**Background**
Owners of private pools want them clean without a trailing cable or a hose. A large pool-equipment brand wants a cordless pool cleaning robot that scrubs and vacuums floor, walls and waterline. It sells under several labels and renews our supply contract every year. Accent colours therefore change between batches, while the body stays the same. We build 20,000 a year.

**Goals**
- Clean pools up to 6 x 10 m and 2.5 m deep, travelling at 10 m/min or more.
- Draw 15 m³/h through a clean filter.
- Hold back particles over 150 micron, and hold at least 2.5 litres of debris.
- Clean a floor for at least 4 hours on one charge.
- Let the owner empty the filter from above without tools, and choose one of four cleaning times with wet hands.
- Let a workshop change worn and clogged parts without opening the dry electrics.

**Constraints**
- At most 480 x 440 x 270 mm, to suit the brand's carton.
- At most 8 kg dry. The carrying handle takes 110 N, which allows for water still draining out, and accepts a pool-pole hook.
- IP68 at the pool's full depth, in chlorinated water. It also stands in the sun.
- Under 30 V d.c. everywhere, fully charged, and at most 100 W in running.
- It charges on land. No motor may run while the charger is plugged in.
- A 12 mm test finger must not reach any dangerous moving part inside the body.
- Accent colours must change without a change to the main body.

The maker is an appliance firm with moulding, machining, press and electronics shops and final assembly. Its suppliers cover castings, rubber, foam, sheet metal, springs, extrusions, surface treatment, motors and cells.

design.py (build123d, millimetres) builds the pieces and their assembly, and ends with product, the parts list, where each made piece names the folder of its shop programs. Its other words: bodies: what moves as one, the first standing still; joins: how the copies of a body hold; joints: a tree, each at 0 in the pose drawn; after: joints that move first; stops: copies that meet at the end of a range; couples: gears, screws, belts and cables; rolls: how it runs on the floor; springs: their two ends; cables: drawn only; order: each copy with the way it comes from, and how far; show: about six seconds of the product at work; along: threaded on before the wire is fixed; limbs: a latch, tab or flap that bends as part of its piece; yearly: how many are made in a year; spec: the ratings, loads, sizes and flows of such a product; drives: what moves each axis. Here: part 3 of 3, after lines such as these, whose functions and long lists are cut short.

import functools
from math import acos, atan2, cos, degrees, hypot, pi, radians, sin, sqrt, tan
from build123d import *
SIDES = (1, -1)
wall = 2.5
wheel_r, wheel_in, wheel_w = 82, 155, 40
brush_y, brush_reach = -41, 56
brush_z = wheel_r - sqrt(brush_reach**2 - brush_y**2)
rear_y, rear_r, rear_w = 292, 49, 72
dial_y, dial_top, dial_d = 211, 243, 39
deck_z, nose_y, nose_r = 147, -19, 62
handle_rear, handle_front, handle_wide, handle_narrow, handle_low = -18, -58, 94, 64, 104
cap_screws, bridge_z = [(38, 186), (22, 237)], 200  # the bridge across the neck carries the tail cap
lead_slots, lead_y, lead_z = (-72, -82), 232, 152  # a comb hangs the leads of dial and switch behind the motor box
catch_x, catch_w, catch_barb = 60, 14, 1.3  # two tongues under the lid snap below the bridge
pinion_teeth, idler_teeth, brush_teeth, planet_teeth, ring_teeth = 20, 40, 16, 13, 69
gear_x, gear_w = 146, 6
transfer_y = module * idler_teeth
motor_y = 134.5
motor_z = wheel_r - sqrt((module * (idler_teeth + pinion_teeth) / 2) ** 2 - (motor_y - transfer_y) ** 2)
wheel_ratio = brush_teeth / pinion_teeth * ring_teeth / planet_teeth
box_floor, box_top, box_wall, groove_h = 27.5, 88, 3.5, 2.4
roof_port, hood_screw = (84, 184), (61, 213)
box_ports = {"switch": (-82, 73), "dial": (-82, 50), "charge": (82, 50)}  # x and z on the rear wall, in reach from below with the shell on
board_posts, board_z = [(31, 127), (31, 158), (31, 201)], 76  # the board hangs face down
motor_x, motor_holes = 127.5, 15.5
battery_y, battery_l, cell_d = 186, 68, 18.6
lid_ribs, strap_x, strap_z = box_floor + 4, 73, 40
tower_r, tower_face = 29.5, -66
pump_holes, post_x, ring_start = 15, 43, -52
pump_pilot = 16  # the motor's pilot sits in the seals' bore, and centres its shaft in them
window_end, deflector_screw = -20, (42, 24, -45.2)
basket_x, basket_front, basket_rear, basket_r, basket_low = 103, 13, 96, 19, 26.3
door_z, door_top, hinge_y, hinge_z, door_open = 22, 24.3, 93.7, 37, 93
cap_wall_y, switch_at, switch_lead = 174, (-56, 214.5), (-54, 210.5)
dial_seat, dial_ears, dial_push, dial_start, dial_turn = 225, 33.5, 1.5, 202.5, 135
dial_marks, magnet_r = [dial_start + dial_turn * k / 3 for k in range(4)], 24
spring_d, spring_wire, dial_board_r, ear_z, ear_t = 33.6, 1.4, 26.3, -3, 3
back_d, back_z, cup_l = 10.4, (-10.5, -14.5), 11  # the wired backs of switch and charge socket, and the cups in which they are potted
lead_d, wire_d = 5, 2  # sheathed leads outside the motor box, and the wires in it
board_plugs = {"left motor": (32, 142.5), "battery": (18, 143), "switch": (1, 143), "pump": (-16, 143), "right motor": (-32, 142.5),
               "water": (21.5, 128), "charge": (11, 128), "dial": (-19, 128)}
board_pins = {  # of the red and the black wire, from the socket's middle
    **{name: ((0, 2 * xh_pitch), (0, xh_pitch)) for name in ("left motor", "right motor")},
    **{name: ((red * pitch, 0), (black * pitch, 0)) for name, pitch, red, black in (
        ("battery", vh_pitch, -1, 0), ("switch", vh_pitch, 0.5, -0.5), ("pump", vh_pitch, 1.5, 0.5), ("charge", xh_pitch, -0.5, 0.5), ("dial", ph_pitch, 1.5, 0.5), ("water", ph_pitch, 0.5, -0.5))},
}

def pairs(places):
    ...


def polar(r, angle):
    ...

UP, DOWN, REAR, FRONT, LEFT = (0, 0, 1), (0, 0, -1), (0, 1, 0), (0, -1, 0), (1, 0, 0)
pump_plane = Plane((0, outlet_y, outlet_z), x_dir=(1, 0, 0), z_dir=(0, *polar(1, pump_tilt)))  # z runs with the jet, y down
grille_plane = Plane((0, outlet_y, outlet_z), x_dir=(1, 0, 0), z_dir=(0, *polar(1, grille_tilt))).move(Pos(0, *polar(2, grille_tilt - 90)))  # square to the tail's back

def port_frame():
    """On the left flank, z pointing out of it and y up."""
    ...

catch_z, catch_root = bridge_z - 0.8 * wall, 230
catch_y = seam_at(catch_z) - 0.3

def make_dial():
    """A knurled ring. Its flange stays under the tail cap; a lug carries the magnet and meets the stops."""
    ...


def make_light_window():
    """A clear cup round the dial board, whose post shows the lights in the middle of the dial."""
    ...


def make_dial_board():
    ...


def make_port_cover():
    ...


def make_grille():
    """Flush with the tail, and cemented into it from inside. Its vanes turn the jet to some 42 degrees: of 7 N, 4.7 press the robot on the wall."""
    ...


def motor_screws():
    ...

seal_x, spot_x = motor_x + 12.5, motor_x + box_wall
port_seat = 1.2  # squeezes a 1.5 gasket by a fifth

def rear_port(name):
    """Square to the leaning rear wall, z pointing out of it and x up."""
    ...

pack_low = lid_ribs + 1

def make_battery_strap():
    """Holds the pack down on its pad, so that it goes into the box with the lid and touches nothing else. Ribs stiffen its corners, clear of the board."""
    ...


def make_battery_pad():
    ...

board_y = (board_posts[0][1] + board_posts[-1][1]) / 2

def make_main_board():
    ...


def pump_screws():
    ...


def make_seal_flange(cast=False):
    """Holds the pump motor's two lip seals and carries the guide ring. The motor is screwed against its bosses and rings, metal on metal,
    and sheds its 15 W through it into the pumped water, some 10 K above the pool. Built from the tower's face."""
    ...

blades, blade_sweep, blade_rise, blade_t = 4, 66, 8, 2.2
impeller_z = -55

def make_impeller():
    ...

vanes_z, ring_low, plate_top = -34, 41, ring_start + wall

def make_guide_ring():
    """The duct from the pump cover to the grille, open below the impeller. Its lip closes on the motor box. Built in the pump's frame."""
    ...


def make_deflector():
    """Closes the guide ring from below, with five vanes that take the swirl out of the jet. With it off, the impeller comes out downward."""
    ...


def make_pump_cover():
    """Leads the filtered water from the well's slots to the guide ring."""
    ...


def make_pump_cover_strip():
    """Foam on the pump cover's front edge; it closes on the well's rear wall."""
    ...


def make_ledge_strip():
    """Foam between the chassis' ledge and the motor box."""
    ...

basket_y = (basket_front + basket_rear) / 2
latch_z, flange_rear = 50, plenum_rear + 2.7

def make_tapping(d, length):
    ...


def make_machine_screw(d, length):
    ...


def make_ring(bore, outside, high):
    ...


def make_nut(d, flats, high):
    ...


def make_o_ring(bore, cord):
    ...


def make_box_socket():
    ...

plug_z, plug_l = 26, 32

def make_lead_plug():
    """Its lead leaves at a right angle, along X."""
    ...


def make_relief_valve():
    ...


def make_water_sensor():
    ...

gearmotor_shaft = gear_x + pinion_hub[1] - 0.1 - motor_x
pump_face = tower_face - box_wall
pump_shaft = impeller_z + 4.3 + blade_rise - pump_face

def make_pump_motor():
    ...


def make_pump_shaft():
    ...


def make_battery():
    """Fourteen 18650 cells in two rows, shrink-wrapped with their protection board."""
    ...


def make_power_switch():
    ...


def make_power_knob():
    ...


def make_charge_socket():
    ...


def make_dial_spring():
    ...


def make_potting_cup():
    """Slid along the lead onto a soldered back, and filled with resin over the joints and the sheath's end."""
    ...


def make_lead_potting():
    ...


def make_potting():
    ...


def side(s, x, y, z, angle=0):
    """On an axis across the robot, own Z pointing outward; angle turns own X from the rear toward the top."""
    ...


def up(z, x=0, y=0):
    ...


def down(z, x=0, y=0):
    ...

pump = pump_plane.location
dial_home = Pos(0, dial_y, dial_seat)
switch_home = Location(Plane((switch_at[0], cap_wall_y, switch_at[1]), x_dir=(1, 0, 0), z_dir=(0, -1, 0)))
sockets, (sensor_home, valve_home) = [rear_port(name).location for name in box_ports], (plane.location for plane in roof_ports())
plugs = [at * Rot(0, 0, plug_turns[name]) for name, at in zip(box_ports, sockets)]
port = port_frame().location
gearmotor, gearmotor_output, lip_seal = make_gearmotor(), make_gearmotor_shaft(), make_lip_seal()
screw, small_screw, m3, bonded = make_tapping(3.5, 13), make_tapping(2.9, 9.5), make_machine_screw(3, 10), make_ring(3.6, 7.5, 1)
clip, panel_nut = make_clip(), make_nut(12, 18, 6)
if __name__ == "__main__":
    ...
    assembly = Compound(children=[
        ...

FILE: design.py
        *[side(s, spot_x + 1, y, z) * m3 for s in SIDES for y, z in motor_screws()],  # Motor screw
        up(lid_ribs, 0, battery_y) * make_battery_pad(),  # Battery pad-1
        up(pack_low, 0, battery_y) * make_battery(),  # Battery-1
        up(0, 0, battery_y) * make_battery_strap(),  # Battery strap-1
        *[up(strap_z + wall, s * strap_x, battery_y) * screw for s in SIDES],  # Strap screw
        up(board_z + 1.6, 0, board_y) * Rot(0, 180, 0) * make_main_board(),  # Main board-1
        *[down(board_z, x, y) * make_tapping(2.9, 8) for x, y in pairs(board_posts)],  # Board screw
        *[at * up(-port_seat) * make_ring(12, 15, 1.5) for at in (sensor_home, valve_home, *sockets)],  # Port gasket
        *[at * make_box_socket() for at in sockets],  # Box socket
        *[at * make_lead_plug() for at in plugs],  # Lead plug
        sensor_home * make_water_sensor(),  # Water sensor-1
        valve_home * make_relief_valve(),  # Relief valve-1
        *[at * down(-box_wall) * panel_nut for at in (sensor_home, valve_home, *sockets)],  # Port nut
        # Pump
        pump * up(pump_face) * make_pump_motor(),  # Pump motor-1
        pump * up(pump_face) * make_pump_shaft(),  # Pump shaft-1
        pump * up(tower_face) * make_seal_flange(),  # Seal flange-1
        pump * up(tower_face + 0.75) * make_o_ring(44, 2),  # Flange ring-1
        *[pump * up(tower_face + z) * lip_seal for z in (-1, 4)],  # Pump seal
        *[pump * up(tower_face + 3.2, x, y) * bonded for x, y in pump_screws()],  # Pump washer
        *[pump * up(tower_face + 4.2, x, y) * make_machine_screw(3, 12) for x, y in pump_screws()],  # Pump screw
        pump * up(impeller_z) * make_impeller(),  # Impeller-1
        pump * up(impeller_z + 7.3 + blade_rise) * m3,  # Impeller screw-1
        pump * make_guide_ring(),  # Guide ring-1

        *[pump * up(plate_top, s * post_x) * m3 for s in SIDES],  # Ring screw
        pump * make_deflector(),  # Deflector-1
        *[pump * up(z, x, y + wall) * Rot(-90, 0, 0) * small_screw for x, y, z in pairs([deflector_screw])],  # Deflector screw
        grille_plane.location * make_grille(),  # Grille-1
        make_pump_cover(),  # Pump cover-1
        make_pump_cover_strip(),  # Pump cover strip-1
        make_ledge_strip(),  # Ledge strip-1
        *[up(box_top + wall, x, y) * small_screw for x, y in pairs([hood_screw])],  # Pump cover screw
        # Dial, power switch and charge port
        dial_home * Rot(0, 0, dial_start) * make_dial(),  # Dial-1
        dial_home * Rot(0, 0, dial_start) * up(dial_push, magnet_r) * make_ring(0, 3, 2),  # Dial magnet-1
        dial_home * make_dial_spring(),  # Dial spring-1
        dial_home * make_light_window(),  # Light window-1
        dial_home * up(-9) * make_dial_board(),  # Dial board-1
        dial_home * make_potting(),  # Potting-1
        *[dial_home * down(ear_z - ear_t, s * dial_ears) * small_screw for s in SIDES],  # Window screw
        switch_home * make_power_switch(),  # Power switch-1
        switch_home * make_power_knob(),  # Power knob-1
        switch_home * down(-2.5) * panel_nut,  # Switch nut-1
        port * make_charge_socket(),  # Charge socket-1
        port * down(-2.4) * make_ring(14, 20, 1.5),  # Socket washer-1
        port * down(-3.7) * make_nut(14, 19, 3),  # Socket nut-1
        port * make_port_cover(),  # Port cover-1
        *[at * make_potting_cup() for at in (switch_home, port)],  # Potting cup
        *[at * make_lead_potting() for at in (switch_home, port)],  # Lead potting
    ])


# ---- The product

def made(material, finish, *names, **words):
    return {name: {"folder": names[0].lower().replace(" ", "_"), "material": material, "finish": finish, **words} for name in names}


def standard(size, *names):
    return {name: {"bought": size, "finish": "stainless steel", "material": "stainless steel 316"} for name in names}


def unit(name, finish, material, grams, *threads):
    return {"bought": name, "finish": finish, "material": material, "grams": grams, "threads": list(threads)}


def thread(male, d, pitch, z0, z1, x=0, y=0):
    return {"male": male, "d": d, "pitch": pitch, "from": [x, y, z0], "to": [x, y, z1]}


def copies(name, count, first=1):
    return [f"{name}-{k}" for k in range(first, first + count)]


def put(names, way=None, travel=0, **words):
    step = {"put": [names] if isinstance(names, str) else names, **words}
    return {**step, "from": list(way), "travel": travel} if way else step


def group(name, *steps):
    return {"group": name, "steps": list(steps)}


def hinge(name, at, axis=(1, 0, 0), on="frame", **words):
    return {"name": name, "type": "hinge", "on": on, "moves": name, "at": list(at), "axis": list(axis), **words}


def lead(d, finish, *points):
    """A cable on the frame, through (point, direction) pairs."""
    return {"d": d, "finish": finish, "through": [["frame", list(at), list(way)] for at, way in points]}


def pair(name, apart, *points):
    """A red and a black wire that lie side by side along the axis apart, and end up in their pins of a socket on the main board."""
    (x, y), wires = board_plugs[name], []
    for s, finish, (dx, dy) in zip(SIDES, ("red rubber", RUBBER), board_pins[name]):
        run = [(tuple(Vector(at) + Vector(apart) * 1.1 * s), way) for at, way in points]
        wires.append(lead(wire_d, finish, *run, *(((x + dx, y + dy, board_z - low), UP) for low in (16, 5))))
    return wires


GLOSS, MATT, RUBBER, BLUE = "#0b0b0c plastic", "#161617 plastic", "black rubber", "#12a0b8 plastic"
GEARMOTOR = "37 mm DC gear motor 24 V 12 W 100 rpm 0.8 N m with Hall speed signal, shaft 8 with two flats"
PUMP_MOTOR = f"50 mm brushless motor 24 V 60 W 2700 rpm with built-in driver, pilot {pump_pilot} h8"
SWITCH = "sealed rotary switch IP68 30 V 10 A"
HANDS = (("left", 1, 1), ("right", -1, 2))
catch_turn, latch_turn = 3.2, 4.2
jet, port_way, socket_way = tuple(pump_plane.z_dir), tuple(port_frame().z_dir), tuple(rear_port("dial").z_dir)
back, beneath = tuple(-pump_plane.z_dir), tuple(pump_plane.y_dir)


def on_pump(x, y, z):
    return tuple(pump_plane.from_local_coords((x, y, z)))


def on_port(z):
    return tuple(port_frame().from_local_coords((0, 0, z)))


pieces = {
    **made("ASA", GLOSS, "Shell"), **made("ASA", GLOSS, "Front panel"), **made("ASA", GLOSS, "Tail cap"), **made("ASA", GLOSS, "Lid top"), **made("ASA", GLOSS, "Lid skirt"),
    **made("ASA", "#00b4e0 plastic", "Lid strip"), **made("ASA", GLOSS, "Hub disc"), **made("ASA", BLUE, "Trim", set=True), **made("ASA", MATT, "Dial"),
    **made("ABS", MATT, "Chassis"), **made("ABS", MATT, "Bottom cover", set=True), **made("ABS", MATT, "Brush core"), **made("ABS", MATT, "Brush cap"),
    **made("ABS", MATT, "Guide ring"), **made("ABS", MATT, "Deflector"), **made("ASA", MATT, "Grille"), **made("ABS", MATT, "Pump cover"), **made("ABS", MATT, "Potting cup"),
    **made("ABS", "grey plastic", "Basket"), **made("ABS", "grey plastic", "Basket door"),
    **made("PC-ABS", "dark grey plastic", "Motor box"), **made("PC-ABS", "dark grey plastic", "Box lid"), **made("PC-ABS", "dark grey plastic", "Battery strap"),
    **made("aluminium A380", "black paint", "Seal flange", threads=[thread(False, 3, 0.5, ring_start - tower_face, ring_start - tower_face - 9, s * post_x) for s in SIDES]),
    **made("PC", "clear", "Light window"), **made("PP", MATT, "Tail hub"), **made("PA6-GF30", MATT, "Impeller"),
    **made("acetal (POM)", MATT, "Rim"), **made("acetal (POM)", MATT, "Brush support"), **made("acetal (POM)", MATT, "Pinion"), **made("acetal (POM)", MATT, "Brush gear"),
    **{name: {**piece, "folder": "idler"} for name, piece in made("acetal (POM)", MATT, "Axle idler", "Transfer idler").items()},
    **{name: {**piece, "folder": "bush"} for name, piece in made("acetal (POM)", MATT, "Inner bush", "Outer bush", "Side bush", "Brush bush").items()},
    **made("TPE", RUBBER, "Tyre"), **made("TPE", RUBBER, "Tail tread"), **made("TPE", RUBBER, "Brush sleeve"), **made("TPE", RUBBER, "Scraper"),
    **made("rubber EPDM", RUBBER, "Port cover"), **made("silicone", "red rubber", "Gasket"), **made("silicone", RUBBER, "Inlet flap"), **made("silicone", RUBBER, "Drain flap"),
    **made("fabric", "white fabric", "Long mesh"), **made("fabric", "white fabric", "Short mesh"),
    **made("foam", "white foam", "Float"), **made("foam", "white foam", "Side float"), **made("foam", "black foam", "Battery pad"), **made("foam", "black foam", "Door gasket"),
    **made("foam", "black foam", "Well strip"), **made("foam", "black foam", "Pump cover strip"), **made("foam", "black foam", "Ledge strip"),
    **made("stainless steel 316", "stainless steel", "Axle"), **made("stainless steel 316", "stainless steel", "Tail axle"),
    **made("stainless steel 316", "stainless steel", "Idler pin"), **made("stainless steel 316", "stainless steel", "Dial spring"),
    **made("FR4", "green", "Main board"), **made("FR4", "black", "Dial board"),
    **standard("TAPPING 3.5x13", "Lid screw", "Deck screw", "Panel screw", "Cover screw", "Tail screw", "Cap screw", "Support screw", "Mount screw", "Strap screw"),
    **standard("TAPPING 3.5x16", "Box screw"), **standard("TAPPING 3.5x32", "Brush screw"), **standard("TAPPING 2.9x8", "Board screw"),
    **standard("TAPPING 2.9x9.5", "Pump cover screw", "Window screw", "Deflector screw", "Skirt screw"), **standard("TAPPING 2.9x16", "Tail axle screw"),
    **standard("ISO7045 M3x8 with locking patch", "Pinion screw"), **standard("ISO7045 M3x10 with locking patch", "Motor screw", "Impeller screw", "Ring screw"),
    **standard("ISO7045 M3x12 with locking patch", "Pump screw"), **standard("ISO7045 M5x10 with locking patch", "Wheel screw"),
    **standard("DIN6799 8", "Axle clip", "Pin clip"), **standard("ISO4035 M12x1.5", "Port nut"), **standard("ISO4035 M12x1", "Switch nut"),
    "Door pin": unit("grooved pin ISO 8745 2.5 x 10, A2", "stainless steel", "stainless steel 304", 0.4),
    **{name: unit("bonded sealing washer M3 3.6 x 7.5 x 1, A4 and EPDM", "stainless steel", "stainless steel 316", 0.2) for name in ("Motor washer", "Pump washer")},
    "Motor spacer": unit("spacer sleeve 3.2 x 6 x 3.5, A4", "stainless steel", "stainless steel 316", 0.6),
    "Port gasket": unit("sealing washer 12 x 15 x 1.5, EPDM", RUBBER, "rubber EPDM", 0.1),
    # The three sockets and their plugs differ in coding and poles, so that no two can be swapped
    "Box socket": unit("sealed panel socket M12 IP68 30 V 8 A", MATT, "PVC", 7, thread(True, 12, 1.5, 0, -10.5), thread(True, 12, 1, 4, 12)),
    "Lead plug": unit("sealed angled cable plug M12 IP68 30 V 8 A with screw terminals", RUBBER, "PVC", 14, thread(False, 12, 1, 4, 12)),
    "Flange ring": {"bought": "ORING 44x2", "material": "rubber EPDM"}, "Dial magnet": {"bought": "MAGNET 3x2"},
    "Wheel washer": unit("large washer ISO 7093 5.3 x 15 x 1.2, A4", "stainless steel", "stainless steel 316", 1.5),
    "Pinion washer": unit("large washer ISO 7093 3.2 x 9 x 0.8, A4", "stainless steel", "stainless steel 316", 0.4),
    "Drive seal": unit("radial lip seal 8 x 16 x 5, FKM", RUBBER, "rubber FKM", 1.5),
    "Pump seal": unit("radial lip seal 8 x 16 x 5, FKM, for the pump", RUBBER, "rubber FKM", 1.5),
    "Gearmotor": unit(GEARMOTOR, "zinc steel", "steel", 340, *(thread(False, 3, 0.5, 0, -7, *polar(motor_holes, 45 + 90 * k)) for k in range(4))),
    "Gearmotor shaft": unit(GEARMOTOR, "stainless steel", "stainless steel 316", 12, thread(False, 3, 0.5, gearmotor_shaft, gearmotor_shaft - 8)),
    "Pump motor": unit(PUMP_MOTOR, "aluminium", "aluminium", 420, *(thread(False, 3, 0.5, 0, -7, x, y) for x, y in pump_screws())),
    "Pump shaft": unit(PUMP_MOTOR, "stainless steel", "stainless steel 316", 15, thread(False, 3, 0.5, pump_shaft, pump_shaft - 8)),
    "Battery": unit("lithium-ion pack 7S2P 25.5 V 5 Ah 10 A with thermistor, and protection board that cuts the charge outside 0 to 50 deg C", "blue plastic", "lithium-ion cells", 720),
    "Water sensor": unit("two-electrode water sensor M12", MATT, "PVC", 6, thread(True, 12, 1.5, 0, -10.5)),
    # Lets a failing cell's gas out and no water in; the box is leak tested through its hole
    "Relief valve": unit("one-way pressure relief valve M12 IP68, opens at 0.2 bar", MATT, "PA6", 4, thread(True, 12, 1.5, 0, -10.5)),
    "Power switch": unit(SWITCH, MATT, "PA6", 9, thread(True, 12, 1, 0, back_z[0])),
    "Power knob": unit(SWITCH, MATT, "PA6", 2),
    "Charge socket": unit("sealed two-pin panel socket M14 IP68 30 V 3 A", MATT, "PA6", 6, thread(True, 14, 1, -2.4, back_z[0])),
    "Socket washer": unit("sealing washer 14 x 20 x 1.5, EPDM", RUBBER, "rubber EPDM", 0.3),
    "Socket nut": unit("panel nut M14 x 1", MATT, "PA6", 0.6, thread(False, 14, 1, 0, 3)),
    "Potting": unit("polyurethane potting resin", MATT, "polyurethane", 13),
    "Lead potting": unit("polyurethane potting resin, for a lead", MATT, "polyurethane", 0.6),
}

bodies = {
    "frame": ["Chassis-1"],
    "lid": ["Lid top-1", "Lid strip-1", "Lid skirt-1", "Basket-1", *copies("Long mesh", 2), *copies("Short mesh", 2), *copies("Door pin", 2), *copies("Lid screw", 4), *copies("Skirt screw", 4)],
    "door": ["Basket door-1", "Inlet flap-1", "Door gasket-1"],
    "tail wheel": ["Tail hub-1", "Tail tread-1"],
    "impeller": ["Impeller-1", "Pump shaft-1", "Impeller screw-1"],
    "dial": ["Dial-1", "Dial magnet-1"],
    "power": ["Power knob-1"],
}
joins = [
    ["Lid strip-1", "Lid top-1", "glue"], ["Lid skirt-1", "Lid top-1", "glue"], ["Grille-1", "Shell-1", "glue"],  # solvent cement
    ["Inlet flap-1", "Basket door-1", "snap"], ["Scraper-1", "Bottom cover-1", "snap"], ["Tail tread-1", "Tail hub-1", "snap"], ["Port cover-1", "Shell-1", "snap"],
    ["Dial magnet-1", "Dial-1", "glue"],  # the epoxy also seals the magnet against the water
    ["Battery pad-1", "Box lid-1", "glue"], ["Door gasket-1", "Basket door-1", "glue"],
    ["Well strip-1", "Bottom cover-1", "glue"], ["Pump cover strip-1", "Pump cover-1", "glue"], ["Ledge strip-1", "Chassis-1", "glue"],
    *([spacer, "Motor box-1", "glue"] for spacer in copies("Motor spacer", 8)),  # epoxy seals each in the wall; the screws' preload stays in steel
    *([f"Lead potting-{k}", name, "glue"] for k, back in enumerate(("Power switch-1", "Charge socket-1"), 1) for name in (back, f"Potting cup-{k}")),
    ["Potting-1", "Light window-1", "glue"], ["Potting-1", "Dial board-1", "glue"],
    *([seal, "Motor box-1", "press"] for seal in copies("Drive seal", 4)), *([seal, "Seal flange-1", "press"] for seal in copies("Pump seal", 2)),
]
joints = [
    hinge("tail wheel", (0, rear_y, rear_r)),
    hinge("impeller", on_pump(0, 0, impeller_z), jet),
    {"name": "dial", "type": "turn-slide", "on": "frame", "moves": "dial", "at": [0, dial_y, dial_seat], "axis": [0, 0, 1],
     "range": {"turn": [0, dial_turn], "slide": [-dial_push, 0]}, "holds_by": ["Dial-1", "Tail cap-1"]},
    hinge("power", (switch_at[0], cap_wall_y, switch_at[1]), (0, 1, 0), range=[0, 90], holds_by=["Power knob-1", "Power switch-1"]),
    # Seated, its two catches hold the lid; lifted, it is in the hand
    {"name": "lid", "type": "slide", "on": "frame", "moves": "lid", "at": [0, basket_y, deck_z], "axis": [0, 0, 1], "range": [0, 240], "comes_out": True,
     "after": {"left catch": -catch_turn, "right catch": -catch_turn}, "holds_by": "hand"},
    hinge("door", (0, hinge_y, hinge_z), on="lid", range=[0, door_open], after={"lid": 240, "latch": latch_turn}, holds_by=["Basket door-1", "Basket-1"]),
]
couples, drives = [], []
for hand, s, k in HANDS:
    bodies[f"{hand} wheel"] = [f"{name}-{k}" for name in ("Rim", "Tyre", "Hub disc", "Trim", "Inner bush", "Outer bush")]
    bodies[f"{hand} brush"] = [f"{name}-{k}" for name in ("Brush gear", "Brush screw", "Brush core", "Brush sleeve", "Brush cap", "Brush bush")]
    bodies[f"{hand} axle idler"], bodies[f"{hand} transfer idler"] = [f"Axle idler-{k}"], [f"Transfer idler-{k}"]
    bodies[f"{hand} pinion"] = [f"{name}-{k}" for name in ("Pinion", "Gearmotor shaft", "Pinion washer", "Pinion screw")]
    joins += [[f"{a}-{k}", f"{b}-{k}", how] for a, b, how in (
        ("Hub disc", "Rim", "snap"), ("Trim", "Hub disc", "stake"), ("Brush sleeve", "Brush core", "press"), ("Pinion", "Gearmotor shaft", "press"), ("Brush cap", "Brush core", "glue"))]
    joins += [[f"{a}-{k}", f"{b}-1", how] for a, b, how in (
        ("Float", "Chassis", "glue"), ("Side float", "Chassis", "glue"), ("Door pin", "Basket", "press"), ("Idler pin", "Chassis", "press"), ("Axle clip", "Axle", "snap"))]
    joins += [["Basket-1", f"{name}-{k}", "overmould"] for name in ("Long mesh", "Short mesh")]
    joins += [[f"Pin clip-{k}", f"Idler pin-{k}", "snap"], ["Bottom cover-1", f"Drain flap-{k}", "stake"]]
    joints += [hinge(f"{hand} wheel", (s * wheel_in, 0, wheel_r)), hinge(f"{hand} brush", (s * gear_x, brush_y, brush_z)),
               hinge(f"{hand} axle idler", (s * gear_x, 0, wheel_r)), hinge(f"{hand} transfer idler", (s * gear_x, transfer_y, wheel_r)),
               hinge(f"{hand} pinion", (s * gear_x, motor_y, motor_z))]
    couples += [{"follows": f"{hand} {a}", "drive": f"{hand} {b}", "ratio": ratio, "between": [f"{c}-{k}", f"{d}-{k}"]} for a, b, ratio, c, d in (
        ("brush", "wheel", ring_teeth / planet_teeth, "Brush gear", "Rim"),
        ("axle idler", "brush", -brush_teeth / idler_teeth, "Axle idler", "Brush gear"),
        ("transfer idler", "axle idler", -1, "Transfer idler", "Axle idler"),
        ("pinion", "transfer idler", -idler_teeth / pinion_teeth, "Pinion", "Transfer idler"))]
    # 0.8 N m at 100 rpm through four open meshes at 80% in all: 12 m/min at the tyre
    drives += [{"joint": f"{hand} wheel", "by": [f"Gearmotor-{k}", f"Gearmotor shaft-{k}"], "rated": round(0.8 * 0.8 * wheel_ratio, 1), "peak": 5, "speed": round(600 / wheel_ratio)}]
drives += [{"joint": "impeller", "by": ["Pump motor-1", "Pump shaft-1"], "rated": 0.21, "peak": 0.3, "speed": 16200}]


def each_side(*steps):
    """Each (name, travel) comes in along its axis from the left, then from the right."""
    return [put(f"{name}-{k}", (s, 0, 0), travel) for name, travel in steps for _, s, k in HANDS]


order = [
    group("seal flange", put("Seal flange-1"), put("Pump seal-1", jet, 15), put("Pump seal-2", jet, 10), put("Flange ring-1", back, 10)),
    group("box lid", put("Box lid-1"), put("Gasket-1", UP, 15), put("Battery pad-1", UP, 25),
          put("Battery-1", UP, 20), put("Battery strap-1", UP, 45), put(copies("Strap screw", 2), UP, 45)),
    group(
        "motor unit", put("Motor box-1"), *(put(copies("Motor spacer", 4, 4 * k - 3), (s, 0, 0), 15) for _, s, k in HANDS),
        *(put(f"Drive seal-{k + n}", (s, 0, 0), 15) for n in (0, 2) for _, s, k in HANDS),
        put(["Pump motor-1", "Pump shaft-1"], path=[[29 * v for v in back], [0, 0, -110]]), put("@seal flange", jet, 40),
        put(copies("Pump washer", 4), jet, 10), put(copies("Pump screw", 4), jet, 20),
        *(put([f"Gearmotor-{k}", f"Gearmotor shaft-{k}"], path=[[-28 * s, 0, 0], [0, 0, -60]]) for _, s, k in HANDS),
        *(put(copies(name, 4, 4 * k - 3), (s, 0, 0), 20) for name in ("Motor washer", "Motor screw") for _, s, k in HANDS),
        put(copies("Port gasket", 2), UP, 10), put(["Water sensor-1", "Relief valve-1"], UP, 15), put(copies("Port nut", 2), DOWN, 65),
        put(copies("Port gasket", 3, 3), socket_way, 10), put(copies("Box socket", 3), socket_way, 15),
        *(put(name, path=[[-10 * v for v in socket_way], [0, 0, -60]]) for name in copies("Port nut", 3, 3)),
        put("Main board-1", DOWN, 60), put(copies("Board screw", 6), DOWN, 60),
        # All leads are plugged from below; the battery's goes in last, with the lid held 60 under the box
        put("@box lid", DOWN, 60), put(copies("Box screw", 17), DOWN, 20),
        # A bead of silicone seals the pump cover on the box and the guide ring
        put("Pump cover-1", UP, 80), put(copies("Pump cover screw", 2), UP, 15), put("Pump cover strip-1", FRONT, 15), put("Guide ring-1", jet, 30), put(copies("Ring screw", 2), jet, 20),
        *each_side(("Pinion", 15), ("Pinion washer", 10), ("Pinion screw", 15))),
    *(group(f"{hand} roller", put(f"Brush core-{k}"), put(f"Brush sleeve-{k}", (-s, 0, 0), 140), put(f"Brush cap-{k}", (-s, 0, 0), 15), put(f"Brush bush-{k}", (-s, 0, 0), 15)) for hand, s, k in HANDS),
    group("brush", put("Brush support-1"), *(put(f"@{hand} roller", (s, 0, 0), 20) for hand, s, _ in HANDS)),
    *(group(f"{hand} transfer", put(f"Idler pin-{k}"), put(f"Transfer idler-{k}", (-s, 0, 0), 50)) for hand, s, k in HANDS),
    *(group(f"{hand} tyre", put(f"Rim-{k}"), put(f"Tyre-{k}", (s, 0, 0), 50), put(f"Inner bush-{k}", (-s, 0, 0), 15), put(f"Outer bush-{k}", (s, 0, 0), 25)) for hand, s, k in HANDS),
    *(group(f"{hand} disc", put(f"Hub disc-{k}"), put(f"Trim-{k}", (s, 0, 0), 10)) for hand, s, k in HANDS),
    group("knob", put("Dial-1"), put("Dial magnet-1", UP, 20)),
    group("window", put("Light window-1"), put("Dial board-1", DOWN, 15), put("Potting-1", in_place="poured"), put("Dial spring-1", UP, 25), put("@knob", UP, 25)),
    group("cap", put("Tail cap-1"), put(["Power switch-1", "Power knob-1"], (0, -1, 0), 45), put("Switch nut-1", path=[[0, 14, 0], [0, 0, -30]]),
          put("Potting cup-1", path=[[0, 6, 0], [0, 0, -30]]), put("Lead potting-1", in_place="poured"),
          put("@window", DOWN, 50), put(copies("Window screw", 2), DOWN, 30)),
    group("shell", put("Shell-1"), put("Charge socket-1", port_way, 30), *(put(name, path=[[-22 * v for v in port_way], [-40, -60, 0], [0, 0, -110]]) for name in ("Socket washer-1", "Socket nut-1", "Potting cup-2")),
          put("Lead potting-2", in_place="poured"), put("Port cover-1", port_way, 15), put("@cap", UP, 30), put(copies("Cap screw", 4), DOWN, 200),
          put("Grille-1", path=[list(grille_plane.z_dir * -15), [0, -40, 0], [0, 0, -170]])),
    group("tail roller", put("Tail hub-1"), put("Tail tread-1", (1, 0, 0), 80), put("Tail axle-1", (1, 0, 0), 90)),
    group("door", put("Basket door-1"), put("Door gasket-1", UP, 55), put("Inlet flap-1", UP, 25)),
    group("hood", put("Lid top-1"), put("Lid strip-1", UP, 15), put("Lid skirt-1", DOWN, 90), put(copies("Skirt screw", 4), DOWN, 60)),
    group("floor", put("Bottom cover-1"), put("Well strip-1", UP, 15), put("Scraper-1", DOWN, 15), put(copies("Drain flap", 2), DOWN, 10)),
    group("filter", put([*copies("Long mesh", 2), *copies("Short mesh", 2)]), put("Basket-1", UP, 130),  # the frame is shot round them in its mould
          put("@hood", UP, 70), put(copies("Lid screw", 4), DOWN, 200), put("@door", DOWN, 50), *each_side(("Door pin", 15))),
    put("Chassis-1"), put("Ledge strip-1", REAR, 20), put("Front panel-1", UP, 50), put(copies("Panel screw", 6), DOWN, 125), *each_side(("Side bush", 15)), put("@motor unit", (0, 1, 0), 130), put(copies("Mount screw", 4), UP, 20), put(copies("Float", 2), REAR, 70),
    put("Axle-1", (1, 0, 0), 340), put(copies("Axle clip", 2), DOWN, 75),
    *each_side(("Axle idler", 45)), *(put(f"@{hand} transfer", (s, 0, 0), 50) for hand, s, _ in HANDS), put(copies("Pin clip", 2), DOWN, 75), put(copies("Side float", 2), DOWN, 90),
    # The shell comes down with its three leads hanging behind the motor box; their plugs then go on from below
    put("@shell", UP, 220), put(copies("Deck screw", 4), UP, 20), *(put(name, path=[[10 * v for v in socket_way], [0, 0, -110]]) for name in copies("Lead plug", 3)),
    # What wears or clogs goes in after the shell, and is changed with the shell on
    put("@brush", path=[[0, -12, 0], [0, 0, -120]]), put("Support screw-1", UP, 60), *each_side(("Brush gear", 40), ("Brush screw", 45)),
    put("Impeller-1", path=[[13 * v for v in jet], [170 * v for v in beneath]]), put("Impeller screw-1", jet, 90),
    put("Deflector-1", beneath, 170), put(copies("Deflector screw", 2), beneath, 150),
    *(put(f"@{hand} tyre", (s, 0, 0), 45) for hand, s, _ in HANDS), *each_side(("Wheel washer", 15), ("Wheel screw", 25)), *(put(f"@{hand} disc", (s, 0, 0), 40) for hand, s, _ in HANDS),
    put("@floor", DOWN, 130), put([*copies("Cover screw", 4), *copies("Tail screw", 2)], DOWN, 130),
    put("@tail roller", DOWN, 110), put(copies("Tail axle screw", 2), DOWN, 60), put("@filter", UP, 230),
]


def from_port(name):
    return tuple(rear_port(name).from_local_coords((0, 0, -10.5))), FRONT


def over_motor(s, lane):
    """Forward over a gear motor, and down into the bay before the board; lane 1 lies outside lane 0."""
    return ((s * (60 + 6 * lane), 138, 79), (-0.4 * s, -1, 0)), ((s * (43 + 2 * lane), 122 - 3 * lane, 77), (-s, -0.3, -0.5)), ((s * (35 + lane), 122 - 3 * lane, 60), (-0.25 * s, 0, -1))


def into_plug(name):
    """Into the elbow of a plug on the motor box."""
    at = Plane(plugs[list(box_ports).index(name)])
    return [(tuple(at.from_local_coords((plug_l + out, 0, plug_z))), tuple(-at.x_dir)) for out in (8, 0)]


battery_front, cup_end, port_in = battery_y - battery_l / 2, back_z[0] - cup_l, tuple(-port_frame().z_dir)

# Supply rails and loads:
#   Battery, 25.5 V, 6.4 A at the three motors' peaks: battery lead (with the thermistor's wire) -> J1 -> 7 A fuse -> J5 -> switch lead -> power switch -> motor rail.
#   The switch cuts all three motors and the logic, with or without the charger.
#   Motor rail, 25.5 V: two DRV8871 bridges (1.1 A limit) -> J2, J3 -> gearmotor leads, with the Hall encoders' wires;
#   J4 (10 A) -> pump lead (2.9 A, cut off above 4.1 A by a shunt; PWM in, speed out).
#   A second shunt reads all three motors together; above 98 W the controller slows the drives first, then the pump.
#   Logic, 3.3 V, 0.1 A, from a step-down converter: controller, gyroscope, buzzer; J7 -> dial lead -> Hall sensors and lights; J8 -> water sensor lead.
#   Charger, 29.4 V, 1.5 A: charge socket -> charge lead -> J6 -> diode -> fuse -> battery. It charges with the switch off, its pins are dead,
#   and while it is plugged in the controller is held in reset. The pack's protection board has a sensor of its own, and blocks the charge when cold or hot.
# The pack's 127 Wh last 4.4 h with the pump throttled to 29 W in all.
cables = [
    *(wire for hand, s, _ in HANDS for wire in pair(
        f"{hand} motor", (0.7 * s, 0.7, 0), ((s * (motor_x - 86), motor_y - 4, motor_z - 10), (-s, 0, 0)), ((s * 28, motor_y + 1, 43), (-0.3 * s, 1, -0.2)), ((s * 30, motor_y + 11, 49), (0.25 * s, 0.3, 1)))),
    *pair("battery", (-0.7, 0, -0.7), ((-14, battery_front, 42), FRONT), ((-13, 131, 37), FRONT), ((2, 119, 36), LEFT), ((16, 131, 38), (0, 1, 0.3))),
    *pair("pump", LEFT, (on_pump(-8, 0, pump_face - 55), back), ((-8, 131, 90), back), ((-8, 118.8, 74), DOWN), ((-9, 118.8, 58), DOWN), ((-11, 131, 46), REAR)),
    *pair("switch", (-0.7, 0, -0.7), from_port("switch"), ((-76, 172, 74), (0.2, -1, 0.1)), *over_motor(-1, 1), ((-18, 130, 41), (1, 0.6, 0))),
    *pair("dial", (-0.7, 0, -0.7), from_port("dial"), ((-78, 185, 58), (0.15, -1, 0.6)), *over_motor(-1, 0), ((-25, 125, 51), (1, 0.35, 0))),
    *pair("charge", (0.7, 0, -0.7), from_port("charge"), ((78, 185, 58), (-0.15, -1, 0.6)), *over_motor(1, 0), ((23, 127, 43), (-1, 0.2, 0))),
    *pair("water", (-0.7, 0, 0.7), ((*roof_port, box_top - 10.5), DOWN), ((83, 174, 69), (-0.2, -1, 0)), *over_motor(1, 1), ((29, 123, 48), (-1, 0.7, 0))),
    lead(lead_d, RUBBER, ((0, dial_y, dial_seat - 9), DOWN), ((0, dial_y, 197), DOWN), ((-20, 208, 177), (-1, -0.1, -0.15)), ((-56, 208, 164), (-1, 0.3, -0.5)),
         ((lead_slots[0], lead_y, lead_z), REAR), ((-65, 252, 132), (0.4, 0.1, -1)), ((-51, 252, 100), DOWN), *into_plug("dial")),
    lead(lead_d, RUBBER, ((switch_at[0], cap_wall_y - back_z[1], switch_at[1]), REAR), ((switch_at[0], cap_wall_y - cup_end, switch_at[1]), REAR), ((*switch_lead, bridge_z - 1), DOWN),
         ((-63, 206, 178), (-0.7, -0.25, -0.8)), ((-79, 211, 158), (-0.4, 0.7, -0.6)), ((lead_slots[1], lead_y, lead_z), REAR), ((lead_slots[1], 251, 132), DOWN), *into_plug("switch")),
    lead(lead_d, RUBBER, (on_port(back_z[1]), port_in), (on_port(cup_end), port_in), ((44, 280, 96), UP), ((50, 263, 116), (0.4, -1, 0.2)), ((68, 250, 112), (1, -0.1, -0.6)), *into_plug("charge")),
]

product = {
    "name": "Cordless pool cleaner",
    "yearly": 20000,
    "pieces": pieces,
    "bodies": bodies,
    "joins": joins,
    "joints": joints,
    "couples": couples,
    "drives": drives,
    "stops": [{"joint": "lid", "at": 0, "between": ["Basket-1", "Shell-1"]}, {"joint": "door", "at": door_open, "between": ["Basket door-1", "Basket-1"]}],
    "limbs": [{"name": "latch", "of": "Basket door-1", "box": [[-16, basket_front - 4, door_top + 1], [16, basket_front + 2, latch_z + 24]],
               "at": [0, basket_front - 3, door_top + 1], "axis": [1, 0, 0], "range": [0, latch_turn], "after": {"lid": 240}},
              *({"name": f"{hand} catch", "of": "Lid top-1", "box": [[s * catch_x - 8, catch_y - 4, catch_z - 7], [s * catch_x + 8, catch_y + 3, 229]],
                 "at": [s * catch_x, catch_y - 1.1, 229], "axis": [1, 0, 0], "range": [-catch_turn, 0]} for hand, s, _ in HANDS)],
    "springs": [{"copy": "Dial spring-1", "from": ["frame", [0, dial_y, dial_seat]], "to": ["dial", [0, dial_y, dial_top - 2]]}],
    "rolls": {"along": [0, -1, 0], "wheels": [["left wheel", "Tyre-1"], ["right wheel", "Tyre-2"], ["tail wheel", "Tail tread-1"]]},
    "cables": cables,
    "order": order,
    "show": [{"move": {"dial.slide": -dial_push}, "seconds": 0.15}, {"move": {"dial.turn": 90}, "seconds": 0.5}, {"move": {"dial.slide": 0}, "seconds": 0.15},
             {"move": {"roll": 400, "impeller": -3600}, "seconds": 3, "steady": True},
             {"move": {"left catch": -catch_turn, "right catch": -catch_turn}, "seconds": 0.2}, {"move": {"lid": 240}, "seconds": 1.1},
             {"move": {"latch": latch_turn}, "seconds": 0.2}, {"move": {"door": 85}, "seconds": 0.8}],
    "spec": {
        "size": [440, 400, 240], "grams": 7200, "volts": 25.5, "watts": 100, "ip": 68,
        "flows": [{"of": "water", "bar": 0.08, "in": [0, 110, 120], "out": list(on_pump(0, 20, -12)), "bore": 6}],
        "loads": [{"on": "Front panel-1", "newtons": 110, "way": [0, 0, 1], "at": [0, handle_front - 10, 120]}],
    },
}
